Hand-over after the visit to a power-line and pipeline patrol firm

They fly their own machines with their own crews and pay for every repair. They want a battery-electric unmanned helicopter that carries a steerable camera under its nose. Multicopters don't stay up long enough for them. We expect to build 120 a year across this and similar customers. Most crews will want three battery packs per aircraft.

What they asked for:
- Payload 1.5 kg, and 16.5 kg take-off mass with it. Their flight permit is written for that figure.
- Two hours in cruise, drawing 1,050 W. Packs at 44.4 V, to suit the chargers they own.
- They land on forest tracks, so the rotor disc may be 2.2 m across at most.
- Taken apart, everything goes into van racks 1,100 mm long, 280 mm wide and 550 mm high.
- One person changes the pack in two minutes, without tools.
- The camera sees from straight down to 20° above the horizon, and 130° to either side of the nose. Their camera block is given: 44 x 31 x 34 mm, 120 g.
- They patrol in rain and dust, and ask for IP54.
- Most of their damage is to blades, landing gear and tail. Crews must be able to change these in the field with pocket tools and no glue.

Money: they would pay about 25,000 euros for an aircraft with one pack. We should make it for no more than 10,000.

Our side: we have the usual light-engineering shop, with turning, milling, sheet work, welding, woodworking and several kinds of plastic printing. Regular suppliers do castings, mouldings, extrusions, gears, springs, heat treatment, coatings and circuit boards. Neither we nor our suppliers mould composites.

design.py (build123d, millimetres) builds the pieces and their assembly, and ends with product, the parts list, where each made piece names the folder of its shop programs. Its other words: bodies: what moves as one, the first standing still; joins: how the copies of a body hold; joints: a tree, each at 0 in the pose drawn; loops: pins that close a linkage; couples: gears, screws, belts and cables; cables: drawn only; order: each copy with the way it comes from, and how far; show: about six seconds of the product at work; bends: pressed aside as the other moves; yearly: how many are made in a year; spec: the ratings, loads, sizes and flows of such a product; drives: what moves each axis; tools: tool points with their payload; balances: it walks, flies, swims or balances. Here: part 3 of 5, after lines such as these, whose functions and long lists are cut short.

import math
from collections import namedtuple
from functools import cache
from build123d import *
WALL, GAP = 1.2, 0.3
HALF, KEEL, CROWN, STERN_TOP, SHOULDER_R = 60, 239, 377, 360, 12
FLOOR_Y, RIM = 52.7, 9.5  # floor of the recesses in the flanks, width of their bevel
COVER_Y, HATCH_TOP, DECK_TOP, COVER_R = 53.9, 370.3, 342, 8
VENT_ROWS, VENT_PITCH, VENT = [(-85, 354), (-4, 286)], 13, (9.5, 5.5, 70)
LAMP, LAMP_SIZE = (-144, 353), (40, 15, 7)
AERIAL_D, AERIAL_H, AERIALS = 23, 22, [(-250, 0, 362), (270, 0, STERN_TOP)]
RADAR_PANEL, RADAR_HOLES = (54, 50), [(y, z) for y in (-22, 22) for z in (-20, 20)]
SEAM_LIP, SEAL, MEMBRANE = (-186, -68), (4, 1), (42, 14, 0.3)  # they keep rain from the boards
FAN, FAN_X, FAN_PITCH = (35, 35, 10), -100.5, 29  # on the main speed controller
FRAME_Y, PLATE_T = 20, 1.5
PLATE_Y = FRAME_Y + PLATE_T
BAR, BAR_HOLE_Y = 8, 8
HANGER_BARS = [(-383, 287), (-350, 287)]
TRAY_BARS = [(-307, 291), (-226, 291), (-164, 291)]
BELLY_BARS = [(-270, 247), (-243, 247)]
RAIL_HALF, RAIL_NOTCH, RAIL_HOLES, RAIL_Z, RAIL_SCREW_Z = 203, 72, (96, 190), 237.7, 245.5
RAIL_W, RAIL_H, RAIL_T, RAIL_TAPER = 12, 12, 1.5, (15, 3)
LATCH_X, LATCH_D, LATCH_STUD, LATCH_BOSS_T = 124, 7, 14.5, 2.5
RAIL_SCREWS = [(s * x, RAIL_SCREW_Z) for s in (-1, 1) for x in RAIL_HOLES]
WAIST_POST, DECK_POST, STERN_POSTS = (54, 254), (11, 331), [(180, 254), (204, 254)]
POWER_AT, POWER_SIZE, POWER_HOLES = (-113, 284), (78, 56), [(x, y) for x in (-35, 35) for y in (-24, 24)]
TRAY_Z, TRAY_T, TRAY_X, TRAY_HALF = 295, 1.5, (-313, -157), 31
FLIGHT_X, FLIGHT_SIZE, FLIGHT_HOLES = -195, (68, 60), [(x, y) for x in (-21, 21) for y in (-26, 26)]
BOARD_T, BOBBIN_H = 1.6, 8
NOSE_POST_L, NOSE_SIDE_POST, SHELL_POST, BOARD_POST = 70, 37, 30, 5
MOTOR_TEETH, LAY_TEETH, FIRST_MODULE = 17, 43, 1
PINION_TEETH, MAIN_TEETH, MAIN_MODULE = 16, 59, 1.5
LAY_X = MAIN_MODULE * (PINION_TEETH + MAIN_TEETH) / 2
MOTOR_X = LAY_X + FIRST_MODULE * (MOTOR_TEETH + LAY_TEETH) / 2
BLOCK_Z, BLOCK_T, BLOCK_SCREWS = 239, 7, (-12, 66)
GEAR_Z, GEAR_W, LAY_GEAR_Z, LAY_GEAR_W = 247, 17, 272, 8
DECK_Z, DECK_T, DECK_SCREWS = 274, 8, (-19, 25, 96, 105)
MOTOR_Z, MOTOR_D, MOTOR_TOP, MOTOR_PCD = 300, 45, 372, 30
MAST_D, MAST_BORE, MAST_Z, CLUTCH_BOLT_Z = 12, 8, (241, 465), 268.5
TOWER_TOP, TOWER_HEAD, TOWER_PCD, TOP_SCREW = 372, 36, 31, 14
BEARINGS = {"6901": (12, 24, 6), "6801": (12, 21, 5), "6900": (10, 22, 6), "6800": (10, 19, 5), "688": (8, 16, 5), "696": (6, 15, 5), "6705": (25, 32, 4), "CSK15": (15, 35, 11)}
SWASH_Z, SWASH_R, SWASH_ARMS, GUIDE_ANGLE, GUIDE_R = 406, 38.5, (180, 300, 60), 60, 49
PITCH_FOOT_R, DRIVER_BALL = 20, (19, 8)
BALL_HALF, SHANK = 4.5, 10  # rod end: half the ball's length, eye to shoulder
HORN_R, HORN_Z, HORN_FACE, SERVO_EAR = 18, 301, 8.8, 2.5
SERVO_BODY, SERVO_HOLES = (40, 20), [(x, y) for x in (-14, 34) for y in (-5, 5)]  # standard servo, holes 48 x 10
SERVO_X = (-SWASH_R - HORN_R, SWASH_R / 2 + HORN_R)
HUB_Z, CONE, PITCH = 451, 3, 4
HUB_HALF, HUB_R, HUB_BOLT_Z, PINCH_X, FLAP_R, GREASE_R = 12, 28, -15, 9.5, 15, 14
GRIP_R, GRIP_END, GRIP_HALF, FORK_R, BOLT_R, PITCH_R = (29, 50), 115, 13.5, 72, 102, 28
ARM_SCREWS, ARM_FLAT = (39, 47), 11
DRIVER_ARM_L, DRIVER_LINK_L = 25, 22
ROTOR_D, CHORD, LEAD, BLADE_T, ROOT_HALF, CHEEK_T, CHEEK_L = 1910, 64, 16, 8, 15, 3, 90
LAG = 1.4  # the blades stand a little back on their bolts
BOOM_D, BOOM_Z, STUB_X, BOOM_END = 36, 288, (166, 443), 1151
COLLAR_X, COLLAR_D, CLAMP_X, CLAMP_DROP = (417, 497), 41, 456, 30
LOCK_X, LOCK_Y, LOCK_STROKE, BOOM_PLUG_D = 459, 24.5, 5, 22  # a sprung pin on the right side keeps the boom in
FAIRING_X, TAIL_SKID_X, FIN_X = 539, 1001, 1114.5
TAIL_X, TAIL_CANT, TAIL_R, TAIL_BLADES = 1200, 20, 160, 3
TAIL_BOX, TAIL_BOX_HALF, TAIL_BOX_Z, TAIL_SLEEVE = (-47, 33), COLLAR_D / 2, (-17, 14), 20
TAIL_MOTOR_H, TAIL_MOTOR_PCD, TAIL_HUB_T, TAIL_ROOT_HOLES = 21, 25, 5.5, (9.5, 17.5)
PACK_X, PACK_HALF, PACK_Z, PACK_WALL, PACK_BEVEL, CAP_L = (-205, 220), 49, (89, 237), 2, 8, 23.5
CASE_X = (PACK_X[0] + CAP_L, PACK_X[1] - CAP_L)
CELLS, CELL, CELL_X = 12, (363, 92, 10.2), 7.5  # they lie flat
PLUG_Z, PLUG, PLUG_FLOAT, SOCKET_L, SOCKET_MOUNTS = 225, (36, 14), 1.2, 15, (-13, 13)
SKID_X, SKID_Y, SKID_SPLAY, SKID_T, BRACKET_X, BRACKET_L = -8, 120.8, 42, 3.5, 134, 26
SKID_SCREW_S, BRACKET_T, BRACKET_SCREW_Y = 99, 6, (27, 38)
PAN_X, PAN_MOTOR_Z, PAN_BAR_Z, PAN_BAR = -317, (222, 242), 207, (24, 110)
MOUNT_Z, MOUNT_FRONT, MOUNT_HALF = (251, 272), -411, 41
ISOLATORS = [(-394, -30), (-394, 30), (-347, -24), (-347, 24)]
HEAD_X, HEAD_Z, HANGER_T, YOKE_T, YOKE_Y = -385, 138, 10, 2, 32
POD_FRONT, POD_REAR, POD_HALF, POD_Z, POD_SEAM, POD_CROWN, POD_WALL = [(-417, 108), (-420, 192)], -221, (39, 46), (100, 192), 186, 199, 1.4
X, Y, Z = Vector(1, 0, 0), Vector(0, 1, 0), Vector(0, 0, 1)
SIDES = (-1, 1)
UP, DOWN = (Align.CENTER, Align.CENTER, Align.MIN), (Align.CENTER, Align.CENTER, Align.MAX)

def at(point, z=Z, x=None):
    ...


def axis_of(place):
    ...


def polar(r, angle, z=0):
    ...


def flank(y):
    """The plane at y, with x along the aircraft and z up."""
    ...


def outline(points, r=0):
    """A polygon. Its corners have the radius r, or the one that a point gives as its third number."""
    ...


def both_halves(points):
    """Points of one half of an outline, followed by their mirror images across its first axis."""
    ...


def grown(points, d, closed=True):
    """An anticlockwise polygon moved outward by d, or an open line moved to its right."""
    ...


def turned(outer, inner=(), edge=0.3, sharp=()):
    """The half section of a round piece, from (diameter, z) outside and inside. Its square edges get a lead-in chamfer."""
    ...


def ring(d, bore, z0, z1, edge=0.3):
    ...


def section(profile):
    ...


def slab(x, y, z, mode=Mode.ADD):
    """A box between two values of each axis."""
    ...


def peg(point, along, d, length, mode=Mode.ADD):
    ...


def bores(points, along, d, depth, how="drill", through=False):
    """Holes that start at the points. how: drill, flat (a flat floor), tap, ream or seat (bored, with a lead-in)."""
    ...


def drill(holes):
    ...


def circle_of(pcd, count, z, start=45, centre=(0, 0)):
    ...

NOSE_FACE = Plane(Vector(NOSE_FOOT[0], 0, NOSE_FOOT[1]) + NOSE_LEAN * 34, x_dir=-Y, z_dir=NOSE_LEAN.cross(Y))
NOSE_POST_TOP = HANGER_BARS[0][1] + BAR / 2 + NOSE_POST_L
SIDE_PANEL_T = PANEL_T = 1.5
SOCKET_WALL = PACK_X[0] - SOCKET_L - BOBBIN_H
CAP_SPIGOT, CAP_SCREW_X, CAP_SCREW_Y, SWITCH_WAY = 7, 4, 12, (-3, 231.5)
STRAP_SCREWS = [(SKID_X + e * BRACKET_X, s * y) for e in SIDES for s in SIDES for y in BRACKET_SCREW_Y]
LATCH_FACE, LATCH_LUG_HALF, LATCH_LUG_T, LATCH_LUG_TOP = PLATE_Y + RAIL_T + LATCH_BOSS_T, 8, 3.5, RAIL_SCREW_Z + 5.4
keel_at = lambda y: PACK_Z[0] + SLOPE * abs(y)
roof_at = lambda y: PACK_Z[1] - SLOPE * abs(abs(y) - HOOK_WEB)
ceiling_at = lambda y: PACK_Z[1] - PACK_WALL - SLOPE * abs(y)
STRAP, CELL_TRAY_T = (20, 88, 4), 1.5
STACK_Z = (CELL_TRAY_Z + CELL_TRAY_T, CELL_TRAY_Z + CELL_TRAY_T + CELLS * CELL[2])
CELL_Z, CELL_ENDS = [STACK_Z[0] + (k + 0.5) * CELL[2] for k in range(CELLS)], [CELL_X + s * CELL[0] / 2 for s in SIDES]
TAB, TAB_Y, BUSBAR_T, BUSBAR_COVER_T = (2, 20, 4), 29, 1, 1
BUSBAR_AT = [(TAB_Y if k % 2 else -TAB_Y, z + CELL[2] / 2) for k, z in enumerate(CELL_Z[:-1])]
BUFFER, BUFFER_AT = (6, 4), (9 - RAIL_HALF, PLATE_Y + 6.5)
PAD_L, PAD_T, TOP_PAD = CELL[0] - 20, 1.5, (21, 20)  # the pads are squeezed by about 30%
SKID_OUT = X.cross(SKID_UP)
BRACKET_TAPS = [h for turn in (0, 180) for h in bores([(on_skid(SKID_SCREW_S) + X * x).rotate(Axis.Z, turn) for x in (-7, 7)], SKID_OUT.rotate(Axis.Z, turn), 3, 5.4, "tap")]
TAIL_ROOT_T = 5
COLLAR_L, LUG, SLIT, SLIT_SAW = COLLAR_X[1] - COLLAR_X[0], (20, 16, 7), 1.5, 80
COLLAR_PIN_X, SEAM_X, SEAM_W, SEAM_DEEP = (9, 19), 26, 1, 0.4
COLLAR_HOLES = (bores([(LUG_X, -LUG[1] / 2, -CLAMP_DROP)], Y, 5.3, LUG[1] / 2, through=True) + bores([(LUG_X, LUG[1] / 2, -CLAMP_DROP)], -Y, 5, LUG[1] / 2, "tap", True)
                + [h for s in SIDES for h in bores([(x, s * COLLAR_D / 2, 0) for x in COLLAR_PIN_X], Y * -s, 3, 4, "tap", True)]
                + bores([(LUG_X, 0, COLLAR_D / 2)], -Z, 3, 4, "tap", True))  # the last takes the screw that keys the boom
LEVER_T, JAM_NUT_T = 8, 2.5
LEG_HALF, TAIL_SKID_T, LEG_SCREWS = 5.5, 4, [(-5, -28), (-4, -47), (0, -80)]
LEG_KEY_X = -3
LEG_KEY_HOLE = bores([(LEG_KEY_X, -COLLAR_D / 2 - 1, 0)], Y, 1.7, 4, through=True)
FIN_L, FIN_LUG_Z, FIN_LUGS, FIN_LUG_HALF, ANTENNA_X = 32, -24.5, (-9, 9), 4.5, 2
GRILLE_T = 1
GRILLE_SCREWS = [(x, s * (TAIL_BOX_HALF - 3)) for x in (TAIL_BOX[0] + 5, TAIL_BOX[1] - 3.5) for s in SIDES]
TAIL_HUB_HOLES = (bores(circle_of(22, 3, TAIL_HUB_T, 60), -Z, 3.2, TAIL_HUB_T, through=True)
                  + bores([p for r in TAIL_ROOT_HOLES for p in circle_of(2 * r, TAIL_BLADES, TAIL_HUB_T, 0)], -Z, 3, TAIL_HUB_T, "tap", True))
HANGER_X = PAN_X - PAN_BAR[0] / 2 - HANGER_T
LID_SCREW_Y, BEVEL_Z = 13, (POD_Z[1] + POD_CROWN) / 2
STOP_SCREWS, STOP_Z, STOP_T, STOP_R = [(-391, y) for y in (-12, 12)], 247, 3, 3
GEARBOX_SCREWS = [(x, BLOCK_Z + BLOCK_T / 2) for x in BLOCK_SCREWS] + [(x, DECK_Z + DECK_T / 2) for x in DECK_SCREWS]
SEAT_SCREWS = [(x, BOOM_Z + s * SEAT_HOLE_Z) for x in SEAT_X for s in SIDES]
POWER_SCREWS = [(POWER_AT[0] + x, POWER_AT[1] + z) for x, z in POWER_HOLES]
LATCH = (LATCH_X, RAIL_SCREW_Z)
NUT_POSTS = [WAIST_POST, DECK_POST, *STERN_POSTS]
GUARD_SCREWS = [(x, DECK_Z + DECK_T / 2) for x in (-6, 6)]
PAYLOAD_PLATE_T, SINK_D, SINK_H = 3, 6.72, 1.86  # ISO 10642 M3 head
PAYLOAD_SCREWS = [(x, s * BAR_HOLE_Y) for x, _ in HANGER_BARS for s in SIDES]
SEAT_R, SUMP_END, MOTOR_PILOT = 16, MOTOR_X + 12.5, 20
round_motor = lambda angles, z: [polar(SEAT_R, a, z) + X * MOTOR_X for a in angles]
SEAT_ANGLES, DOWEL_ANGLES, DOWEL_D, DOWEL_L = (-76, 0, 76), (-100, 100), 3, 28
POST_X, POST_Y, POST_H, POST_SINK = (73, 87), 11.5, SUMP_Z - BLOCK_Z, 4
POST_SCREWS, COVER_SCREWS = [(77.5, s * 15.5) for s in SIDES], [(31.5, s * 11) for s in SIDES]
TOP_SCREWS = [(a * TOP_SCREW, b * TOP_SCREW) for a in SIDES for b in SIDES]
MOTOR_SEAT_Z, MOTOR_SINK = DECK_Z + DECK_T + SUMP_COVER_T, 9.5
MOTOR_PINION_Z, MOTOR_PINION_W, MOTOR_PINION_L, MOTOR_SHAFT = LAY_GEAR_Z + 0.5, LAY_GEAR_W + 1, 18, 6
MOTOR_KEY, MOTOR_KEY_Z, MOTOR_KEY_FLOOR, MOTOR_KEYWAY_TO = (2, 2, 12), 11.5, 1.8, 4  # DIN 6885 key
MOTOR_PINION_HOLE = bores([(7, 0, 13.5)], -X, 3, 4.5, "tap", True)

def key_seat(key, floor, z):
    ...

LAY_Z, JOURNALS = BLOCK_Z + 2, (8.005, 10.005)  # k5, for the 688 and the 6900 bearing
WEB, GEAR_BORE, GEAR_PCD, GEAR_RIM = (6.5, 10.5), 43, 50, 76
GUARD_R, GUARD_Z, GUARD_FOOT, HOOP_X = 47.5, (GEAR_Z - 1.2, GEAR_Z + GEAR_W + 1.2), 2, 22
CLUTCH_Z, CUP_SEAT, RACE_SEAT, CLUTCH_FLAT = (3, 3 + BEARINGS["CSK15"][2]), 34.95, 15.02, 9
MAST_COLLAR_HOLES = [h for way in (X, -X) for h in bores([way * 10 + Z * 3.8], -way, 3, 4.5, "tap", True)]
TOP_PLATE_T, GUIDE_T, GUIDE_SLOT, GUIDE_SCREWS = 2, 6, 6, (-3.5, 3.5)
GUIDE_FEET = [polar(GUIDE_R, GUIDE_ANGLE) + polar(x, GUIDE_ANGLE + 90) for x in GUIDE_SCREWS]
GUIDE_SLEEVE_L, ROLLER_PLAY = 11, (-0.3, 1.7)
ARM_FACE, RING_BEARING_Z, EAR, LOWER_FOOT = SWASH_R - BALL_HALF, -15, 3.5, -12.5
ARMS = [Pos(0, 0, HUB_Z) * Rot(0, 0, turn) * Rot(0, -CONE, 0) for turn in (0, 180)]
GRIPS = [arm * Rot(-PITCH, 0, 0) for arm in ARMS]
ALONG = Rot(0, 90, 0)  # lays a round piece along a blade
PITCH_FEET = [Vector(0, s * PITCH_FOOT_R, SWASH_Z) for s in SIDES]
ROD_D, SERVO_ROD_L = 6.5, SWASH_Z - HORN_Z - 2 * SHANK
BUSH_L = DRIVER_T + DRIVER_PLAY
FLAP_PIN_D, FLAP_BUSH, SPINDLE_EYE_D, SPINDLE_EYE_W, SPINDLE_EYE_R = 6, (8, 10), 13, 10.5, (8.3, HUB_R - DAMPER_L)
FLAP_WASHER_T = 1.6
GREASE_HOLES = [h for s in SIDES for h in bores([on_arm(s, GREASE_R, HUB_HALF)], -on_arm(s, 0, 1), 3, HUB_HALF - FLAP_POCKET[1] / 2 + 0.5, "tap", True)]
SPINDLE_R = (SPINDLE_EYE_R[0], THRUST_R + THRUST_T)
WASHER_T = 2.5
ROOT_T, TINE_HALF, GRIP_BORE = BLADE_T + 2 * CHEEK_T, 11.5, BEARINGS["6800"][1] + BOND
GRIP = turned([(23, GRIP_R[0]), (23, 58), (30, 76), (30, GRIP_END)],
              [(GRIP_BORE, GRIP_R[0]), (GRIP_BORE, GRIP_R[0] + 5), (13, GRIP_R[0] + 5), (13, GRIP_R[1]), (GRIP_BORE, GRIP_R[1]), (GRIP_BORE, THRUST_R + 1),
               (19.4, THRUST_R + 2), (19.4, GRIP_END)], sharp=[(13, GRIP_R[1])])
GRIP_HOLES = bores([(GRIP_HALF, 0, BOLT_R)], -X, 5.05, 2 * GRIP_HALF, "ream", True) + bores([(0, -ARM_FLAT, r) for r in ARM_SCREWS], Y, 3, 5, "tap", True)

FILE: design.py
def make_grip():
    """Along z; the blade's bolt along x."""
    with BuildPart() as grip:
        revolve(section(GRIP), Axis.Z)
        with BuildSketch(Plane.YZ):
            add(outline([(-ARM_FLAT, 20), (TINE_HALF + 0.3, 20), (TINE_HALF + 0.3, BOLT_R + 11.4, 11.3), (-ARM_FLAT, BOLT_R + 11.4, 11.3)]))
        extrude(amount=GRIP_HALF, both=True, mode=Mode.INTERSECT)
        extrude(flank(0) * outline([(-ROOT_T / 2, FORK_R, 4.5), (ROOT_T / 2, FORK_R, 4.5), (ROOT_T / 2, GRIP_END + 1), (-ROOT_T / 2, GRIP_END + 1)]), 20, both=True, mode=Mode.SUBTRACT)
        drill(GRIP_HOLES)
    return grip.part


ARM_FOOT, PITCH_ARM_T = 6, 6
PITCH_ARM_HOLES = (bores([(r, -ARM_FLAT - ARM_FOOT, 0) for r in ARM_SCREWS], Y, 3.1, ARM_FOOT, through=True) + bores([(BALL_HALF, -PITCH_R, 0)], X, 2.5, 6, "tap"))


def make_pitch_arm():
    foot = -ARM_FLAT - ARM_FOOT
    edge = [(52, -ARM_FLAT, 1), (32, -ARM_FLAT, 1), (29, -15.5, 4), (9, 3.5 - PITCH_R, 4), (BALL_HALF, 3.5 - PITCH_R, 0.5), (BALL_HALF, -3.5 - PITCH_R, 0.5), (13, -3.5 - PITCH_R, 4),
            (34.5, foot, 4), (52, foot, 2)]
    with BuildPart() as arm:
        extrude(outline(edge), PITCH_ARM_T / 2, both=True)
        drill(PITCH_ARM_HOLES)
    return arm.part


BLADE_BUSH = ring(8.9, 5.05, 0, ROOT_T - 0.2)


def make_blade_bush():
    with BuildPart() as bush:
        revolve(section(BLADE_BUSH), Axis.Z)
    return bush.part


# ---------------------------------------------------------------- gimbal's moving frame

PAN_BAR_H, STOP_PIN_R, KNOB_Z, HANGER_SCREWS, PAN_PCD, SMALL_PCD = PAN_MOTOR_Z[0] - PAN_BAR_Z, 29, 6, (4, 11), 20, 16
PAN_BAR_HOLES = (bores([(0, 0, 0)], Z, 8, PAN_BAR_H, through=True) + bores(circle_of(PAN_PCD, 4, 0), Z, 2.8, PAN_BAR_H, through=True) + bores(circle_of(PAN_PCD, 4, 0), Z, 5, 7, "flat")
                 + bores([(STOP_PIN_R, 0, 0)], Z, 4, PAN_BAR_H, "ream", True) + bores([(-PAN_BAR[0] / 2, 0, z) for z in HANGER_SCREWS], X, 3, 5, "tap")
                 + bores([(0, -PAN_BAR[1] / 2, KNOB_Z)], Y, 4.2, 2) + bores([(0, 2 - PAN_BAR[1] / 2, KNOB_Z)], Y, 4, 6, "tap", True))


def make_pan_bar():
    x, y = PAN_BAR[0] / 2, PAN_BAR[1] / 2
    with BuildPart() as bar:
        extrude(outline([(-x, -y, 2), (x, -y, 2), (x, -9, 5), (STOP_PIN_R + 5, -4.5, 3), (STOP_PIN_R + 5, 4.5, 3), (x, 9, 5), (x, y, 4), (-x, y, 4)]), PAN_BAR_H)
        for y0, y1 in ((8 - y, -13), (13, y - 2)):
            extrude(outline([(2 - x, y0), (x - 2, y0), (x - 2, y1), (2 - x, y1)], 4), PAN_BAR_H - 2, mode=Mode.SUBTRACT)
        drill(PAN_BAR_HOLES)
    return bar.part


TRIM_KNOB = turned([(4, -7), (4, 0), (17, 0), (17, 17)], [(0, -7), (0, 9), (7, 9), (7, 17)], 0.6)


def make_trim_knob():
    """Balances the pod about the pan axis."""
    with BuildPart() as knob:
        revolve(section(TRIM_KNOB), Axis.Z)
    return knob.part


LID_SEAT = POD_CROWN - POD_WALL - HEAD_Z
# Hard stops, some degrees past each range: the yoke meets a pin in the hanger, the cradle a post on the yoke
ROLL_STOP_R, YOKE_TAIL, TILT_STOP_R, FINGER, FINGER_ANGLE = 20, 26, 17.5, (20, 6), 247
ROLL_STOP_HOLE = bores([(0, ROLL_STOP_R, HANGER_T)], -Z, 3, HANGER_T, "ream", True)
HANGER_HOLES = (bores([(0, PAN_BAR_Z + z - HEAD_Z, HANGER_T) for z in HANGER_SCREWS], -Z, 3.2, HANGER_T, through=True) + bores([(0, 0, HANGER_T)], -Z, 8, HANGER_T, through=True)
                + ROLL_STOP_HOLE + bores(circle_of(PAN_PCD, 3, HANGER_T, 30), -Z, 2.8, HANGER_T, through=True)
                + bores([(s * LID_SCREW_Y, LID_SEAT, HANGER_T / 2) for s in SIDES], -Y, 3, 5.5, "tap"))


def make_pod_hanger():
    top = PAN_MOTOR_Z[0] - 0.5 - HEAD_Z
    half = [(7, top, 1), (7, LID_SEAT, 1.5), (17, LID_SEAT, 1), (17, LID_SEAT - 10, 2), (9, LID_SEAT - 16, 5), (9, 18, 6), (15, 8, 8), (15, -15, 12)]
    with BuildPart() as hanger:
        with BuildSketch():
            add(outline(half + [(-x, y, r) for x, y, r in half[::-1]]))
            with Locations((0, 40)):
                SlotOverall(30, 10, 90, mode=Mode.SUBTRACT)
        extrude(amount=HANGER_T)
        drill(HANGER_HOLES)
    return hanger.part


ROLL_MOTOR, TILT_MOTOR, YOKE_HALF, BEND_R = (35, 14), (28, 13), 12, 2
YOKE_X = HANGER_X - ROLL_MOTOR[1] - YOKE_T - HEAD_X
CRADLE_Y, CAMERA, CAMERA_SCREWS, CRADLE_REACH = YOKE_Y - TILT_MOTOR[1] - YOKE_T, (44, 31, 34), (-6, 6), 12


def angle_piece(plane, foot, leg, ends):
    """A bent strip with round ends. In the plane, the inside of one leg lies at x = foot, that of the other at y = leg."""
    with BuildPart() as strip:
        extrude(plane * outline([(foot, ends[0]), (foot + YOKE_T, ends[0]), (foot + YOKE_T, leg + YOKE_T, BEND_R + YOKE_T), (ends[1], leg + YOKE_T), (ends[1], leg), (foot, leg, BEND_R)]), YOKE_HALF, both=True)
        short = strip.edges().filter_by(GeomType.LINE).filter_by(lambda e: abs(e.length - YOKE_T) < 1e-6)
        fillet(short, YOKE_HALF - 2)
    return strip.part


def make_roll_yoke():
    with BuildPart() as yoke:
        add(angle_piece(Plane.XY, YOKE_X, YOKE_Y, (-YOKE_TAIL, -YOKE_HALF)))
        for plane in (Plane.YZ.offset(YOKE_X), Plane((0, YOKE_Y, 0), x_dir=-X, z_dir=Y)):
            with BuildSketch(plane):
                Circle(3)
                with PolarLocations(SMALL_PCD / 2, 3):
                    Circle(1.4)
            extrude(amount=YOKE_T, mode=Mode.SUBTRACT)
        drill(bores([(TILT_STOP_R, YOKE_Y, 0)], Y, 3.2, YOKE_T))
    return yoke.part


def stop_finger():
    """In the plane of the cradle's leg, with its first axis up."""
    with BuildSketch() as finger:
        with Locations(polar(FINGER[0] / 2, FINGER_ANGLE - 90)):
            RectangleRounded(*FINGER, 1.5, rotation=FINGER_ANGLE - 90)
    return finger.sketch


def make_camera_cradle():
    with BuildPart() as cradle:
        add(angle_piece(Plane.YZ, CRADLE_Y, CAMERA[2] / 2, (-YOKE_HALF, -CRADLE_REACH)))
        extrude(Plane((0, CRADLE_Y + YOKE_T, 0), x_dir=Z, z_dir=-Y) * stop_finger(), YOKE_T, dir=-Y)
        with BuildSketch(Plane((0, CRADLE_Y, 0), x_dir=Z, z_dir=Y)):
            Circle(3)
            with PolarLocations(SMALL_PCD / 2, 3, 60):
                Circle(1.4)
        extrude(amount=YOKE_T, mode=Mode.SUBTRACT)
        drill(bores([(0, y, CAMERA[2] / 2) for y in CAMERA_SCREWS], Z, 2.8, YOKE_T))
    return cradle.part


STOP_CRANK, STOP_DROP, STOP_TIP, STOP_HALF = -375, 19, PAN_X - 26, 11
STOP_PLAN = [(-409, -19, 3), (-384, -19, 3), (-384, -STOP_HALF, 0), (STOP_TIP, -STOP_HALF, 3), (STOP_TIP, STOP_HALF, 3), (-384, STOP_HALF, 0), (-384, 19, 3),
             (-398, 19, 3), (-398, 39, 3), (-409, 39, 3)]


def make_stop_arm():
    """The pan bar's pin meets its tip just past the end of the range."""
    top = [(-410, STOP_Z), (STOP_CRANK, STOP_Z), (STOP_CRANK + STOP_DROP, STOP_Z - STOP_DROP), (STOP_TIP + 1, STOP_Z - STOP_DROP)]
    under = grown(top, STOP_T, False)
    radii = (0, STOP_R + STOP_T, STOP_R, 0)
    with BuildPart() as arm:
        extrude(flank(0) * outline([(*p, r) for p, r in zip(top, radii)] + [(*p, r) for p, r in zip(under[::-1], radii)]), 45, both=True)
        extrude(outline(STOP_PLAN), STOP_Z + 1, mode=Mode.INTERSECT)
        drill(bores([(x, y, STOP_Z) for x, y in STOP_SCREWS], -Z, 2.6, STOP_T))
    return arm.part


# ---------------------------------------------------------------- circuit boards

# Where each socket sits on its board
POWER_SOCKETS = {"battery": (-26, -6), "tail": (29, -9), "regulator": (-26, 12.2), "payload": (34.5, 15.5), "radio": (34.5, 6), "fan": (26.5, 11.5), "link": (-34.5, 11),
                 "servo 1": (-12, 19.3), "servo 2": (2.5, 19.3), "servo 3": (17, 19.3)}
SOCKET_PEGS = {"regulator": (2.85, 7.3), **{f"servo {k}": (3, 4.32) for k in (1, 2, 3)}}  # from pin 1, as Mega-Fit and Micro-Fit have them
FLIGHT_SOCKETS = {"link": (0, -26), "throttle": (29.5, 13), "tail bus": (29.5, 0), "lamps": (29.5, -13), "radio": (-29.5, 13), "receiver": (-29.5, 0), "nose bus": (-29.5, -13)}


def bare_board(size, holes):
    with BuildPart() as board:
        with BuildSketch():
            RectangleRounded(*size, 3)
            with Locations(*holes):
                Circle(1.6, mode=Mode.SUBTRACT)
        extrude(amount=BOARD_T)
    return board.part


def make_power_board():
    with BuildPart() as board:
        add(bare_board(POWER_SIZE, POWER_HOLES))
        drill(bores([Vector(*POWER_SOCKETS[job]) + offset for job, offset in SOCKET_PEGS.items()], Z, 3, BOARD_T))
    return board.part


def make_flight_board():
    return bare_board(FLIGHT_SIZE, FLIGHT_HOLES)


# ---------------------------------------------------------------- bought parts

SOCKET_HEADS = {2: (3.8, 2, 1.5), 2.5: (4.5, 2.5, 2), 3: (5.5, 3, 2.5), 4: (7, 4, 3), 5: (8.5, 5, 4), 6: (10, 6, 5)}  # across, high, key
BUTTON_HEADS = {2.5: (4.7, 1.4, 1.5), 3: (5.7, 1.65, 2), 4: (7.6, 2.2, 2.5), 5: (9.5, 2.75, 3)}
NUTS = {3: (5.5, 2.4, 4), 4: (7, 3.2, 5), 5: (8, 4.7, 6.2), 6: (10, 3, 3), 7: (10, 1.8, 1.8)}  # flats, hexagon's height, with the nylon ring


def key_socket(z, flats, depth):
    with BuildSketch(Plane.XY.offset(z)) as socket:
        RegularPolygon(flats / 2, 6, major_radius=False)
    extrude(socket.sketch, -depth, mode=Mode.SUBTRACT)


def shank(d, length):
    return [(0, -length), (0.38 * d, -length), (d / 2, 0.12 * d - length), (d / 2, 0)]


@cache
def socket_screw(d, length):
    head, high, key = SOCKET_HEADS[d]
    with BuildPart() as screw:
        revolve(section([*shank(d, length), (head / 2, 0), (head / 2, 0.9 * high), (0.45 * head, high), (0, high)]), Axis.Z)
        key_socket(high, key, 0.55 * high)
    return screw.part


FITTED_BOLTS = {"Fitted bolt M4x25": (4, 16, 4, 25), "Fitted bolt M4x30": (4, 20, 4, 30), "Shoulder screw 6x25": (FLAP_PIN_D, 25, 5, 34.5)}


def fitted_bolt(d, plain, thread, length):
    """A socket screw whose plain shank, of the diameter d, fills a reamed hole."""
    head, high, key = SOCKET_HEADS[d]
    with BuildPart() as bolt:
        revolve(section([*shank(thread, length)[:3], (thread / 2, -plain), (d / 2 - 0.01, -plain), (d / 2 - 0.01, 0), (head / 2, 0), (head / 2, min(high, 4.5)), (0, min(high, 4.5))]), Axis.Z)
        key_socket(min(high, 4.5), 3, 2.5)
    return bolt.part


@cache
def button_screw(d, length):
    head, high, key = BUTTON_HEADS[d]
    with BuildPart() as screw:
        revolve(section([*shank(d, length), (head / 2, 0), (head / 2, 0.15 * high), (0.45 * head, 0.4 * high), (0.23 * head, high), (0, high)]), Axis.Z)
        key_socket(high, key, 0.6 * high)
    return screw.part


@cache
def sunk_screw(length):
    with BuildPart() as screw:
        revolve(section([*shank(3, length)[:3], (1.5, -SINK_H), (SINK_D / 2, 0), (0, 0)]), Axis.Z)
        key_socket(0, 2, 1.2)
    return screw.part


@cache
def tapping_screw(length):
    with BuildPart() as screw:
        revolve(section([(0, -length), (0.2, -length), (1.1, 1.76 - length), (1.1, 0), (2.1, 0), (2.1, 1.06), (1.4, 1.83), (0, 1.83)]), Axis.Z)
        for a, b in ((1.1, 0.25), (0.25, 1.1)):
            slab((-a, a), (-b, b), (0.9, 2), Mode.SUBTRACT)
    return screw.part


@cache
def set_screw(length):
    with BuildPart() as screw:
        revolve(section([*shank(3, length), (0, 0)]), Axis.Z)
        key_socket(0, 1.5, 1.5)
    return screw.part


@cache
def nut(d, locking=True, thin=0):
    flats, high, top = NUTS[d]
    high = thin or high
    with BuildPart() as part:
        with BuildSketch():
            RegularPolygon(flats / 2, 6, major_radius=False)
        extrude(amount=high)
        if locking:
            Cylinder(0.46 * flats, top, align=UP)
        peg((0, 0, 0), Z, d, top, Mode.SUBTRACT)
    return part.part


def round_part(profile, holes=()):
    with BuildPart() as part:
        revolve(section(profile), Axis.Z)
        drill(holes)
    return part.part


def box_part(size, holes=(), r=2):
    with BuildPart() as part:
        with BuildSketch():
            RectangleRounded(*size[:2], r)
        extrude(amount=size[2])
        drill(holes)
    return part.part


@cache
def bearing(name, outer):
    bore, d, width = BEARINGS[name]
    split_at = bore + 0.32 * (d - bore)
    return round_part(ring(d, split_at + 0.06, 0, width, 0.2) if outer else ring(split_at, bore, 0, width, 0.2))


def post_tap(length):
    return bores([(0, 0, length)], -Z, 3, min(length - 1, 8), "tap", True)


def post(length, d=5, stud_l=6):
    """A male-female spacer; its stud points to -z."""
    return round_part(turned([(3, -stud_l), (3, 0), (d, 0), (d, length)]), post_tap(length))


def spacer_taps(length):
    return bores([(0, 0, 0)], Z, 3, min(length / 2, 8), "tap", True) + bores([(0, 0, length)], -Z, 3, min(length / 2, 8), "tap", True)


def spacer(length):
    return round_part(ring(5, 0, 0, length), spacer_taps(length))


LATCH_TAPS = bores([(0, 0, 0)], Z, 4, 10, "tap", True) + bores([(0, 0, 2 * FRAME_Y)], -Z, 4, 10, "tap", True)
GROMMET = turned([(LATCH_D + grow, z) for grow, z in ((4, -WALL - 1.2), (4, -WALL), (2.5, -WALL), (2.5, 0), (4, 0), (4, 1.2))], [(LATCH_D - 0.15, z) for z in (-WALL - 1.2, 1.2)], 0)


def motor_stator(d, base, core, bore, holes):
    """The base stands on z = 0; the windings reach up into the bell."""
    return round_part(turned([(d, 0), (d, base), (d - 9, base), (d - 9, core)], [(bore, 0), (bore, core)]), holes)


def motor_bell(d, base, core, top, shaft, foot, bore, holes):
    with BuildPart() as bell:
        revolve(section([(bore / 2, foot), (shaft / 2, foot), (shaft / 2, core + 0.05), (d / 2 - 4, core + 0.05), (d / 2 - 4, base + 0.4), (d / 2, base + 0.4),
                         (d / 2, top - 0.8), (d / 2 - 0.8, top), (bore / 2, top)]), Axis.Z)
        drill(holes)
    return bell.part


def motor_taps(pcd, count, start, z, d, depth):
    return bores(circle_of(pcd, count, z, start), -Z if z else Z, d, depth, "tap", True)


MOTOR_H = MOTOR_TOP - MOTOR_Z
MAIN_STATOR_TAPS = motor_taps(MOTOR_PCD, 4, 45, 0, 4, 6)
TAIL_STATOR_TAPS, TAIL_BELL_TAPS = motor_taps(TAIL_MOTOR_PCD, 4, 45, 0, 3, 5), motor_taps(22, 3, 60, TAIL_MOTOR_H, 3, 5.4)
PAN_H = PAN_MOTOR_Z[1] - PAN_MOTOR_Z[0]
PAN_STATOR_TAPS, PAN_BELL_TAPS = motor_taps(30, 4, 45, 0, 2.5, 6), motor_taps(PAN_PCD, 4, 45, PAN_H, 2.5, 5)
ROLL_STATOR_TAPS, ROLL_BELL_TAPS = motor_taps(PAN_PCD, 3, 30, 0, 2.5, 5), motor_taps(SMALL_PCD, 3, 60, ROLL_MOTOR[1], 2.5, 4.6)
TILT_STATOR_TAPS, TILT_BELL_TAPS = motor_taps(SMALL_PCD, 3, 0, 0, 2.5, 5), motor_taps(SMALL_PCD, 3, 30, TILT_MOTOR[1], 2.5, 4.6)

def main_stator():
    with BuildPart() as stator:
        add(motor_stator(MOTOR_D, 8, MOTOR_H - 14, MOTOR_SHAFT + 0.05, MAIN_STATOR_TAPS))
        revolve(section(turned([(MOTOR_PILOT - 0.03, z) for z in (-2, 0)], [(MOTOR_SHAFT + 0.05, z) for z in (-2, 0)], sharp=[(MOTOR_PILOT - 0.03, 0), (MOTOR_SHAFT + 0.05, 0)])), Axis.Z)
    return stator.part


def main_bell():
    with BuildPart() as bell:
        add(motor_bell(MOTOR_D, 8, MOTOR_H - 14, MOTOR_H, MOTOR_SHAFT - 0.01, LAY_GEAR_Z - BEARINGS["696"][2] - MOTOR_Z, 0, []))
        key_seat(MOTOR_KEY, MOTOR_KEY_FLOOR, MOTOR_PINION_Z + MOTOR_KEY_Z - MOTOR_Z)
        for a in range(0, 360, 45):  # fan openings
            with Locations(Rot(0, 0, a) * Pos(MOTOR_D / 2 - 5, 0, MOTOR_H - 8)):
                Box(12, 9, 4, mode=Mode.SUBTRACT)
            peg(polar(14, a, MOTOR_H), -Z, 7, 8, Mode.SUBTRACT)
    return bell.part


def tail_bell():
    with BuildPart() as bell:
        add(motor_bell(46, 4, TAIL_MOTOR_H - 6, TAIL_MOTOR_H, 6, 0.5, 0, TAIL_BELL_TAPS))
        peg((0, 0, TAIL_MOTOR_H), Z, 7.98, 5)
    return bell.part


def parallel_key(size):
    with BuildPart() as key:
        with BuildSketch():
            SlotOverall(size[2] - 0.1, size[0] - 0.01)
        extrude(amount=size[1])
    return key.part


def ball(d, width, bore, neck=0, length=0):
    with BuildPart() as part:
        Sphere(d / 2)
        Box(d, d, width, mode=Mode.INTERSECT)
        if neck:
            Cylinder(neck / 2, length)
        Cylinder(bore / 2, d + length, mode=Mode.SUBTRACT)
    return part.part


def swash_race():
    with BuildPart() as race:
        revolve(section(ring(22, 14, -EAR, EAR, 0.2)), Axis.Z)
        Sphere(9.03, mode=Mode.SUBTRACT)
    return race.part


def rod_end():
    """Its eye at the origin, its stud along x."""
    with BuildPart() as end:
        Cylinder(5.5, 3.5)
        revolve(outline([(4.5, 0), (4.5, 1.7), (6, 1.7), (8.5, ROD_D / 2), (SHANK, ROD_D / 2), (SHANK, 1.5), (SHANK + 4.7, 1.5), (SHANK + 5, 1.2), (SHANK + 5, 0)]), Axis.X)
        Sphere(3.53, mode=Mode.SUBTRACT)
    return end.part


def servo_case():
    """Its output at the origin, on the plane of its ears' upper face."""
    long, wide = SERVO_BODY
    with BuildPart() as case:
        extrude(Plane.XY.offset(-19.5) * outline(both_halves([(-long / 4, wide / 2), (long * 3 / 4, wide / 2)]), 1.5), 24, dir=Z)
        extrude(Plane.XY.offset(-SERVO_EAR) * outline(both_halves([(-17, 9), (37, 9)]), 2), SERVO_EAR, dir=Z)
        drill(bores([(x, y, 0) for x, y in SERVO_HOLES], -Z, 2.9, 2.5) + bores([(0, 0, 4.5)], -Z, 6.05, 10))
    return case.part


SPLINE_TOP = 7.3
SPLINE_TAP = bores([(0, 0, SPLINE_TOP)], -Z, 3, 6, "tap", True)
HORN_TAP = bores([(HORN_R, 0, HORN_FACE)], -Z, 2.5, 3.8, "tap", True)


def servo_horn():
    with BuildPart() as horn:
        with BuildSketch(Plane.XY.offset(5)):
            Circle(5)
            add(outline(both_halves([(0, 4.6), (HORN_R + 3.2, 3, 2.8)])))
        extrude(amount=HORN_FACE - 5)
        drill(HORN_TAP + bores([(0, 0, SPLINE_TOP)], -Z, 6, 3) + bores([(0, 0, HORN_FACE)], -Z, 3.2, 3))
    return horn.part


SINK_TOP, FAN_AT = 23, (POWER_AT[0] - FAN_X, 0)
FAN_TAPS = bores(circle_of(FAN_PITCH * math.sqrt(2), 4, SINK_TOP, centre=FAN_AT), -Z, 2.5, 5.5, "tap", True)


def main_controller():
    with BuildPart() as unit:
        add(box_part((*POWER_SIZE, 1.5), bores([(x, y, 0) for x, y in POWER_HOLES], Z, 3.3, 2), 3))
        slab((-30, 30), (-19, 19), (1.5, 17))
        with Locations((0, 0, 17)), GridLocations(1, 5, 1, 8):
            Box(60, 1.4, SINK_TOP - 17, align=UP)
        for hole in FAN_TAPS:
            peg(hole.at, -Z, 5, SINK_TOP - 17)
        drill(FAN_TAPS)
        slab((30, 39), (-17, 4), (1.5, 12.5))  # its XT90 socket
    return unit.part


def fan():
    with BuildPart() as unit:
        add(box_part(FAN, bores(circle_of(FAN_PITCH * math.sqrt(2), 4, 0), Z, 2.8, FAN[2]) + bores([(0, 0, 0)], Z, FAN[0] - 2, FAN[2]), 3))
        peg((0, 0, 0.5), Z, 16, FAN[2] - 1)
        for k in range(7):
            with Locations(Rot(0, 0, k * 360 / 7) * Pos(12, 0, FAN[2] / 2) * Rot(45, 0, 0)):
                Box(9.4, 7, 0.6)
    return unit.part


RADAR = (52, 48, 16)
RADAR_TAPS = bores([(*p, 0) for p in RADAR_HOLES], Z, 2, 6, "tap", True)
CAMERA_TAPS = bores([(0, y, CAMERA[2] / 2) for y in CAMERA_SCREWS], -Z, 2.5, 5, "tap", True)


def camera():
    with BuildPart() as body:
        Box(*CAMERA)
        for y, z, d in ((0, -4, 19), (-8, 10.5, 10), (8, 10.5, 10)):  # the zoom lens, and the rangefinder's receiver and sender
            peg((-CAMERA[0] / 2, y, z), -X, d, 1.5)
            peg((-CAMERA[0] / 2 - 1.5, y, z), X, d - 3, 1, Mode.SUBTRACT)
        drill(CAMERA_TAPS)
    return body.part


def cell():
    with BuildPart() as pouch:
        Box(*CELL)
        with Locations(*[(-(CELL[0] + TAB[0]) / 2, s * TAB_Y, 0) for s in SIDES]):
            Box(*TAB)
    return pouch.part


def carbon_tube(x0, x1, holes, key=0):
    with BuildPart() as tube:
        peg((0, 0, 0), X, BOOM_D, x1 - x0)
        peg((0, 0, 0), X, BOOM_D - 2, x1 - x0, Mode.SUBTRACT)
        for x, way, d in holes:
            peg((x - x0, 0, 0), way, d, BOOM_D, Mode.SUBTRACT)
        if key:
            slab((0, key), (-1.65, 1.65), (0, BOOM_D), Mode.SUBTRACT)
    return tube.part


def aerial():
    return round_part(turned([(6, -6), (6, 0), (AERIAL_D, 0), (AERIAL_D, AERIAL_H)], edge=0.9))


def lamp():
    with BuildPart() as led:
        peg((0, 0, 0), Z, 3.8, 1)
        peg((0, 0, 0), Z, 3, 3.8)
        with Locations((0, 0, 3.8)):
            Sphere(1.5)
        slab((-1.5, 1.5), (-0.25, 0.25), (-4, 0))
    return led.part


def push_switch():
    with BuildPart() as switch:
        slab((-3, 3), (-0.3, 0.3), (-19.1, -14))
        for d, z, high in ((9.5, -14, 10), (7, -4, 7), (4, 3, 5)):
            peg((0, 0, z), Z, d, high)
    return switch.part


BOBBIN_TAP = bores([(0, 0, BOBBIN_H)], -Z, 3, 4.5, "tap", True)


def cable_bush(d, length):
    """Lines a hole of this diameter."""
    return round_part(ring(d - 0.05, d - 1.6, 0, length, 0.2))


def bobbin():
    return round_part(turned([(3, -4), (3, 0), (8, 0), (8, BOBBIN_H)]), BOBBIN_TAP)


SOCKET_TAPS = bores([(x, 0, SOCKET_L) for x in SOCKET_MOUNTS], -Z, 3, 4.3, "tap", True)


def battery_connector(plug):
    """Mates along z; the parting is at z = 0. The chamfers on nose and mouth find each other from 2 mm aside."""
    with BuildPart() as half:
        if plug:
            Box(*PLUG, 12, align=DOWN)
            Box(PLUG[0] - 4.2, PLUG[1] - 4.2, 10, align=UP)
            chamfer(half.edges().group_by(Axis.Z)[-1], 1)
        else:
            with Locations((0, 0, 0.5)):
                Box(*PLUG, SOCKET_L - 0.5, align=UP)
                Box(PLUG[0] - 4, PLUG[1] - 4, 10, align=UP, mode=Mode.SUBTRACT)
            chamfer(half.faces().sort_by(Axis.Z)[0].inner_wires()[0].edges(), 1.5)
            drill(SOCKET_TAPS)
    return half.part


def boom_connector(plug):
    d = BOOM_PLUG_D
    if plug:
        return round_part(turned([(d - 4.1, -8), (d - 4.1, 0), (d, 0), (d, 12)]))
    return round_part(turned([(d, 0), (d, 14)], [(d - 4, 0), (d - 4, 8), (0, 8), (0, 14)]))


LOCK_BODY = turned([(8, -5), (8, 0), (11, 0), (11, 5), (9, 5), (9, 11)], [(4.05, -5), (4.05, 11)])
LOCK_PIN = turned([(3.97, -5 - LOCK_STROKE), (3.97, 11), (12, 11), (17, 15), (17, 19)], edge=0.5)


# ---------------------------------------------------------------- where the pieces sit

def copies(piece, places):
    return [place * piece for place in places]


def on_flanks(y, thickness):
    """For a flat piece that lies against the outside of the planes at -y and y."""
    return [flank(-y).location, flank(y + thickness).location]


def outward(points, y, sides=SIDES):
    return [at((x, s * y, z), Y * s) for s in sides for x, z in points]


def facing(points, way, frame=Location()):
    return [frame * at(p, way) for p in points]


def raised(points, z):
    return [(p[0], p[1], z) for p in map(tuple, points)]


def each(frames, local):
    return [frame * local for frame in frames]


def along_blades(frames, r):
    return each(frames, ALONG * Pos(0, 0, r))


HALF_TURNS = [Rot(0, 0, 0), Rot(0, 0, 180)]
BARS = [Pos(x, 0, z) for x, z in HANGER_BARS + TRAY_BARS + BELLY_BARS]
RAILS = [Pos(0, s * PLATE_Y, RAIL_Z) * HALF_TURNS[s < 0] for s in SIDES]
BUFFERS = facing([(BUFFER_AT[0], s * BUFFER_AT[1], RAIL_Z) for s in SIDES], -Z)
SPACERS = facing([(x, -FRAME_Y, z) for x, z in (*RAIL_SCREWS, *POWER_SCREWS)], Y)
POWER_PLACE = flank(-PLATE_Y - BOARD_POST).location * Pos(*POWER_AT)
CONTROLLER_PLACE = at((POWER_AT[0], PLATE_Y, POWER_AT[1]), Y, -X)
TRAY_TOP = TRAY_Z + TRAY_T
FLIGHT_FEET = [(FLIGHT_X + x, y) for x, y in FLIGHT_HOLES]
PAYLOAD_Z = HANGER_BARS[0][1] - BAR / 2 - PAYLOAD_PLATE_T
BOBBINS = facing(raised(FLIGHT_FEET, TRAY_TOP), Z) + facing(raised(ISOLATORS, PAYLOAD_Z), -Z) + facing([(SOCKET_WALL + BOBBIN_H, y, PLUG_Z) for y in SOCKET_MOUNTS], -X)
RADIO_X, RADIO, RECEIVER, REGULATOR = -271, (56, 46, 14), (50, 34, 10), (60, 40, 14)
LAMPS = [at((LAMP[0], s * HALF, LAMP[1]), Y * s, X) for s in SIDES]
RADAR_PLACE = NOSE_FACE.offset(-PANEL_T - WALL).location * Rot(180, 0, 0)
LATCH_PLACE = at((LATCH_X, -LATCH_FACE - LATCH_LUG_T, RAIL_SCREW_Z), -Y, X)
MEMBRANES = [side * Pos(*row) for side in on_flanks(HALF - WALL - MEMBRANE[2], MEMBRANE[2]) for row in VENT_ROWS]

LAY_TURN = 180 / PINION_TEETH  # a gap of the layshaft faces a tooth of the main gear
MOTOR_TURN = -(LAY_TURN % (360 / LAY_TEETH)) * LAY_TEETH / MOTOR_TEETH
LAYSHAFT_PLACE = Pos(LAY_X, 0, LAY_Z) * Rot(0, 0, LAY_TURN)
ROTOR_PLACE = Pos(MOTOR_X, 0, MOTOR_Z) * Rot(0, 0, MOTOR_TURN)
PINION_PLACE = ROTOR_PLACE * Pos(0, 0, MOTOR_PINION_Z - MOTOR_Z)
BEARING_PLACES = {"6901": [Pos(0, 0, DECK_Z), Pos(0, 0, TOWER_TOP - 6)], "6801": [Pos(0, 0, LAY_Z)], "688": [Pos(LAY_X, 0, LAY_Z)],
                  "6900": [Pos(LAY_X, 0, LAY_GEAR_Z - BEARINGS["6900"][2])], "696": [Pos(MOTOR_X, 0, LAY_GEAR_Z - BEARINGS["696"][2])], "6705": [Pos(0, 0, SWASH_Z + RING_BEARING_Z)],
                  "6800": [arm * ALONG * Pos(0, 0, r) for arm in ARMS for r in GRIP_R]}

# Place, axis and horn. The front servo lifts out between the plates, the side servos come out through them
SERVO_OUTPUTS = [((SERVO_X[0], SERVO_EAR - FRAME_Y, HORN_Z), Y, X), *[((SERVO_X[1], s * (PLATE_Y + SERVO_EAR), HORN_Z), Y * s, -X) for s in SIDES]]
SERVOS = [at(p, axis, Z) for p, axis, _ in SERVO_OUTPUTS]
HORNS = [at(*output) for output in SERVO_OUTPUTS]
SERVO_EARS = [(SERVO_X[0], -1, 0), (SERVO_X[1], -1, SERVO_EAR), (SERVO_X[1], 1, SERVO_EAR)]  # place, plate, and how far the ears stand outside it
STRIPS = [at((x, s * (FRAME_Y - SERVO_EAR + out), HORN_Z + up), Y * -s, Z) for x, s, out in SERVO_EARS for up in (SERVO_HOLES[0][0], SERVO_HOLES[-1][0])]

PIVOT, DRIVER_EYE = Vector(PINCH_X, DRIVER_BALL[1], HUB_Z + HUB_BOLT_Z), Vector(*DRIVER_BALL, SWASH_Z)
DRIVER_SPAN = (DRIVER_EYE - PIVOT).length
ELBOW_ANGLE = math.degrees(math.acos((DRIVER_ARM_L ** 2 + DRIVER_SPAN ** 2 - DRIVER_LINK_L ** 2) / (2 * DRIVER_ARM_L * DRIVER_SPAN)))
ELBOW = PIVOT + (DRIVER_EYE - PIVOT).normalized().rotate(Axis.Y, -ELBOW_ANGLE) * DRIVER_ARM_L
DRIVER_PIVOTS = [at((p.X, HUB_HALF, p.Z), Y, ELBOW - PIVOT) for p in (PIVOT, ELBOW)]

# Every ball stands with z toward its bolt's head: three servo links and two pitch links, foot and top, then the driver's
LINKS = [(horn * Pos(HORN_R, 0, HORN_FACE + BALL_HALF), at(polar(SWASH_R, a, SWASH_Z), polar(1, a))) for horn, a in zip(HORNS, SWASH_ARMS)]
LINKS += [(at(foot, X * s), grip * at((0, -PITCH_R, 0), -X)) for s, foot, grip in zip(SIDES, PITCH_FEET, GRIPS)]
BALLS = [ball_place for link in LINKS for ball_place in link] + [at(DRIVER_EYE, Y)]


def eye(ball_place, toward):
    way, axis = (toward - ball_place.position).normalized(), axis_of(ball_place)
    return at(ball_place.position, axis - way * axis.dot(way), way)


EYES = [eye(a, b.position) for link in LINKS for a, b in (link, link[::-1])] + [eye(BALLS[-1], ELBOW)]
RODS = [foot * at((SHANK, 0, 0), X) for foot in EYES[:-1:2]]
BALL_HEADS = each(BALLS, Pos(0, 0, BALL_HALF))
FLAP_PINS = each(ARMS, at((FLAP_R, 0, 0), Y, X))
BLADE_ROOTS = each(GRIPS, Pos(BOLT_R, 0, 0))
BLADES = each(BLADE_ROOTS, Rot(0, 0, LAG))
CHEEKS = [root * Rot(turn, 0, 0) * Pos(0, 0, BLADE_T / 2) for root in BLADES for turn in (0, 180)]

BOOM_X = STUB_X[1] + 0.5
on_boom = lambda x: Pos(x, 0, BOOM_Z)
CARRIERS = [at((STUB_X[1], 0, BOOM_Z), -X), at((BOOM_X, 0, BOOM_Z), X)]
TAIL = on_boom(TAIL_X) * Rot(-90 - TAIL_CANT, 0, 0)
TAIL_AXIS = axis_of(TAIL)
TAIL_MOTOR = TAIL * Pos(0, 0, TAIL_BOX_Z[1])
TAIL_HUB_PLACE = TAIL_MOTOR * Rot(0, 0, 90) * Pos(0, 0, TAIL_MOTOR_H)
TAIL_ROOTS = [TAIL_HUB_PLACE * Rot(0, 0, k * 360 / TAIL_BLADES) * Pos(0, 0, TAIL_HUB_T) for k in range(TAIL_BLADES)]
TAIL_SET_X = TAIL_BOX[0] - 10
STUB_HOLES = [(COLLAR_X[0] + x, Y * s, 3.1) for x in COLLAR_PIN_X for s in SIDES]
LOCK_PLACE = at((LOCK_X, LOCK_Y, BOOM_Z), Y)
BOOM_HOLES = [(LOCK_X, Y, 4.1), (FAIRING_X, Z, 5), (TAIL_SKID_X + LEG_KEY_X, -Y, 2.3), (FIN_X + ANTENNA_X, Z, 4.2), (TAIL_X + TAIL_SET_X, -TAIL_AXIS, 3.1)]
CLAMP_Z, LEVER_Y = BOOM_Z - CLAMP_DROP, -LUG[1] / 2 - JAM_NUT_T

TAB_X, STACK_MIDDLE, MANAGEMENT = CELL_ENDS[0] - TAB[0], sum(STACK_Z) / 2, (66, 76, 9)
BUSBARS = [at((TAB_X, y, z), -X, Y) for y, z in BUSBAR_AT]
SWELLING_PADS = each(on_flanks(STRAP[1] / 2 - TOP_PAD[1], TOP_PAD[1]), Pos(CELL_X, ceiling_at(STRAP[1] / 2) - TOP_PAD[0] / 2))
SKID_SIDES = [Pos(SKID_X, 0, 0) * turn for turn in HALF_TURNS]
SKIDS = each(SKID_SIDES, at((0, -SKID_Y, 0), SKID_OUT, X))
BRACKETS = [Pos(SKID_X + e * BRACKET_X, 0, PACK_Z[0]) for e in SIDES]
CONNECTOR = at((PACK_X[0], 0, PLUG_Z), -X, Y)

HEAD = Pos(HEAD_X, 0, HEAD_Z)
PAN_MOTOR = at((PAN_X, 0, PAN_MOTOR_Z[1]), -Z, X)
PAN_BAR_PLACE = Pos(PAN_X, 0, PAN_BAR_Z)
HANGER = at((HANGER_X, 0, HEAD_Z), X, Y)
ROLL_PLACE = at((HANGER_X, 0, HEAD_Z), -X, -Y)
TILT_PLACE = HEAD * at((0, YOKE_Y, 0), -Y, -X)
TILT_BELL = TILT_PLACE * HALF_TURNS[1]


def into(frame, holes, grip):
    """The places of screws that pass through a grip and into these holes."""
    return [frame * at(h.at - h.along * grip, -h.along) for h in holes]


# Screws and nuts by their job: the piece, and where each stands
FIXINGS = {
    "tower": ("Button screw M3x12", facing(circle_of(TOWER_PCD, 4, DECK_Z), -Z)),
    "motor": ("Cap screw M4x12", facing(circle_of(MOTOR_PCD, 4, MOTOR_SEAT_Z + MOTOR_SINK, centre=(MOTOR_X, 0)), -Z)),
    "motor seat": ("Cap screw M3x16", facing(round_motor(SEAT_ANGLES, DECK_Z), -Z)),
    "gear cover": ("Button screw M3x6", facing(raised(COVER_SCREWS, MOTOR_SEAT_Z), Z)),
    "posts": ("Cap screw M3x30", facing(raised(POST_SCREWS, BLOCK_Z + POST_SINK), -Z)),
    "pinion": ("Set screw M3x3", into(PINION_PLACE, MOTOR_PINION_HOLE, -0.2)),
    "main gear": ("Button screw M3x8", facing(circle_of(GEAR_PCD, 5, GEAR_Z + WEB[0], 0), -Z)),
    "clutch": ("Fitted bolt M4x25", facing([(0, -CLUTCH_FLAT, CLUTCH_BOLT_Z)], -Y)),
    "clutch nut": ("Locknut M4", [at((0, CLUTCH_FLAT, CLUTCH_BOLT_Z), Y, X)]),
    "mast collar": ("Set screw M3x4", into(Pos(0, 0, TOWER_TOP), MAST_COLLAR_HOLES, 0)),
    "left plate": ("Button screw M3x6", outward(GEARBOX_SCREWS, PLATE_Y, [-1])),
    "left bars": ("Button screw M3x6", outward(SEAT_SCREWS + HANGER_BARS + BELLY_BARS, PLATE_Y, [-1])),
    "right plate": ("Button screw M3x6", outward(GEARBOX_SCREWS + SEAT_SCREWS + HANGER_BARS + BELLY_BARS, PLATE_Y, [1])),
    "left rails": ("Button screw M3x8", outward(RAIL_SCREWS, PLATE_Y + RAIL_T, [-1])),
    "right rails": ("Button screw M3x8", outward(RAIL_SCREWS, PLATE_Y + RAIL_T, [1])),
    "guards": ("Button screw M3x8", outward(GUARD_SCREWS, PLATE_Y + GUARD_FOOT)),
    "latch spacer": ("Button screw M4x10", outward([LATCH], PLATE_Y + RAIL_T, [1])),
    "left posts": ("Locknut M3", facing([(x, -FRAME_Y, z) for x, z in NUT_POSTS], Y)),
    "right posts": ("Locknut M3", facing([(x, FRAME_Y, z) for x, z in NUT_POSTS], -Y)),
    **{f"servo {k}": ("Button screw M2.5x8", outward([(x + across_, HORN_Z + up) for up, across_ in SERVO_HOLES], PLATE_Y + out, [s]))
       for k, (x, s, out) in enumerate(SERVO_EARS, 1)},
    **{f"horn {k}": ("Button screw M3x6", [horn * Pos(0, 0, HORN_FACE)]) for k, horn in enumerate(HORNS, 1)},
    **{f"horn ball {k}": ("Cap screw M2.5x12", [head]) for k, head in enumerate(BALL_HEADS[:6:2], 1)},
    "swash balls": ("Cap screw M2.5x14", BALL_HEADS[1:4:2]),
    "guide pin": ("Cap screw M2.5x25", [BALL_HEADS[5] * Pos(0, 0, GUIDE_SLEEVE_L)]),
    "ring balls": ("Cap screw M2.5x14", BALL_HEADS[6:10:2]),
    "driver ball": ("Cap screw M2.5x14", BALL_HEADS[10:]),
    **{f"pitch ball {k}": ("Cap screw M2.5x14", [head]) for k, head in enumerate(BALL_HEADS[7::2], 1)},
    "power board": ("Button screw M3x5", outward(POWER_SCREWS, PLATE_Y + BOARD_POST + BOARD_T, [-1])),
    "controller": ("Button screw M3x8", outward(POWER_SCREWS, PLATE_Y + 1.5, [1])),
    "fan": ("Cap screw M2.5x14", into(CONTROLLER_PLACE, FAN_TAPS, FAN[2])),
    "tray": ("Button screw M3x6", facing([(x, s * BAR_HOLE_Y, TRAY_TOP) for x, _ in TRAY_BARS for s in SIDES], Z)),
    "bobbins": ("Nut M3", [at(p, -Z, X) for p in raised(FLIGHT_FEET, TRAY_Z)]),
    "flight board": ("Button screw M3x5", facing(raised(FLIGHT_FEET, TRAY_TOP + BOBBIN_H + BOARD_T), Z)),
    "payload plate": ("Countersunk screw M3x8", facing(raised(PAYLOAD_SCREWS, PAYLOAD_Z), -Z)),
    "deck cover": ("Button screw M3x8", outward([DECK_POST], COVER_Y)),
    "top plate": ("Button screw M2.5x6", facing(raised(TOP_SCREWS, TOWER_TOP + TOP_PLATE_T), Z)),
    "guide": ("Tapping screw 2.2x9.5", facing(raised(GUIDE_FEET, TOWER_TOP), -Z)),
    "flap pins": ("Shoulder screw 6x25", each(FLAP_PINS, at((0, 0, -HUB_HALF), -Z))),
    "flap washers": ("Washer M6", each(FLAP_PINS, Pos(0, 0, HUB_HALF))),
    "flap nuts": ("Locknut M5", each(FLAP_PINS, Pos(0, 0, HUB_HALF + FLAP_WASHER_T))),
    "grease": ("Cap screw M3x5", into(Pos(0, 0, HUB_Z), GREASE_HOLES, 0)),
    "spindle ends": ("Cap screw M6x12", along_blades(ARMS, SPINDLE_R[1] + WASHER_T)),
    **{f"pitch arm {k}": ("Cap screw M3x10", facing([(r, -ARM_FLAT - ARM_FOOT, 0) for r in ARM_SCREWS], -Y, grip)) for k, grip in enumerate(GRIPS, 1)},
    **{f"blade {k}": ("Cap screw M5x35", [root * Pos(0, 0, GRIP_HALF)]) for k, root in enumerate(BLADE_ROOTS, 1)},
    **{f"blade nut {k}": ("Locknut M5", facing([(0, 0, -GRIP_HALF)], -Z, root)) for k, root in enumerate(BLADE_ROOTS, 1)},
    "hub": ("Fitted bolt M4x30", facing([(0, HUB_HALF, PIVOT.Z)], Y)),
    "pinch": ("Cap screw M4x20", facing([(-PINCH_X, HUB_HALF, PIVOT.Z)], Y)),
    "driver": ("Button screw M4x30", [DRIVER_PIVOTS[0] * Pos(0, 0, BUSH_L)]),
    "hub nut": ("Locknut M4", facing([(0, -HUB_HALF, PIVOT.Z)], -Y)),
    "elbow": ("Button screw M4x16", [DRIVER_PIVOTS[1] * Pos(0, 0, BUSH_L)]),
    "waist": ("Button screw M3x6", outward([WAIST_POST], FLOOR_Y)),
    "hatch": ("Button screw M3x8", outward(TRAY_BARS[1:], COVER_Y)),
    "nose": ("Button screw M3x6", outward(TRAY_BARS[:1], HALF)),
    "nose top": ("Button screw M3x8", facing([(HANGER_BARS[0][0], 0, NOSE_POST_TOP + 3)], Z)),
    "stern": ("Button screw M3x6", outward(STERN_POSTS, FLOOR_Y)),
    "belly": ("Button screw M3x10", facing([(x, s * BAR_HOLE_Y, KEEL + GAP - WALL) for x, _ in BELLY_BARS for s in SIDES], -Z)),
    "battery socket": ("Button screw M3x6", facing([(SOCKET_WALL - 2.5, y, PLUG_Z) for y in SOCKET_MOUNTS], -X)),
    "radar": ("Cap screw M2x8", facing(raised(RADAR_HOLES, 0), Z, NOSE_FACE.location)),
    **{f"aerial {k}": ("Thin nut M6", facing([(x, y, z - WALL)], -Z)) for k, (x, y, z) in enumerate(AERIALS, 1)},
    "collar": ("Set screw M3x3", into(on_boom(COLLAR_X[0]), COLLAR_HOLES[2:], -0.2)),
    "clamp": ("Button screw M5x25", facing([(CLAMP_X, LEVER_Y - LEVER_T, CLAMP_Z)], -Y)),
    "jam nut": ("Thin nut M5", [at((CLAMP_X, LEVER_Y, CLAMP_Z), Y, X)]),
    "leg": ("Button screw M3x16", facing([(x, -LEG_HALF, z) for x, z in LEG_SCREWS], -Y, on_boom(TAIL_SKID_X))),
    "leg key": ("Tapping screw 2.2x6.5", into(on_boom(TAIL_SKID_X), LEG_KEY_HOLE, 0)),
    "leg nuts": ("Locknut M3", facing([(x, LEG_HALF, z) for x, z in LEG_SCREWS], Y, on_boom(TAIL_SKID_X))),
    "fin": ("Button screw M3x14", facing([(x, -FIN_LUG_HALF, FIN_LUG_Z) for x in FIN_LUGS], -Y, on_boom(FIN_X))),
    "fin nuts": ("Locknut M3", [on_boom(FIN_X) * at((x, FIN_LUG_HALF, FIN_LUG_Z), Y, X) for x in FIN_LUGS]),
    "tail housing": ("Set screw M3x3", facing([(TAIL_SET_X, 0, 0.2 - COLLAR_D / 2)], -Z, TAIL)),
    "tail motor": ("Button screw M3x6", into(TAIL_MOTOR, TAIL_STATOR_TAPS, 2.5)),
    "grille": ("Cap screw M2x5", facing(raised(GRILLE_SCREWS, TAIL_BOX_Z[0] - GRILLE_T), -Z, TAIL)),
    "tail hub": ("Cap screw M3x10", into(TAIL_HUB_PLACE, TAIL_HUB_HOLES[:3], 0)),
    "tail blades": ("Button screw M3x10", into(TAIL_HUB_PLACE, TAIL_HUB_HOLES[3:], TAIL_ROOT_T)),
    **{f"skid {k}": ("Button screw M3x8", [p for bracket in BRACKETS for p in into(bracket, BRACKET_TAPS[2 * k - 2:2 * k], SKID_T)]) for k in (1, 2)},
    "brackets": ("Button screw M3x12", facing(raised(STRAP_SCREWS, PACK_Z[0] - BRACKET_T), -Z)),
    "caps": ("Tapping screw 2.2x9.5", [at((x, s * CAP_SCREW_Y, z), way) for z, way in ((keel_at(CAP_SCREW_Y), -Z), (roof_at(CAP_SCREW_Y), Z))
                                     for x in (CASE_X[0] + CAP_SCREW_X, CASE_X[1] - CAP_SCREW_X) for s in SIDES]),
    "mount": ("Cap screw M3x25", facing(raised(ISOLATORS, MOUNT_Z[0]), -Z)),
    "stop arm": ("Tapping screw 2.2x9.5", facing(raised(STOP_SCREWS, STOP_Z - STOP_T), -Z)),
    "pan motor": ("Button screw M2.5x8", into(PAN_MOTOR, PAN_STATOR_TAPS, 3.2)),
    "pan bar": ("Cap screw M2.5x12", into(PAN_MOTOR, PAN_BELL_TAPS, PAN_BAR_H - 7)),
    "hanger": ("Button screw M3x14", facing([(HANGER_X, 0, PAN_BAR_Z + z) for z in HANGER_SCREWS], -X)),
    "lid": ("Button screw M3x6", into(HANGER, HANGER_HOLES[-2:], POD_WALL)),
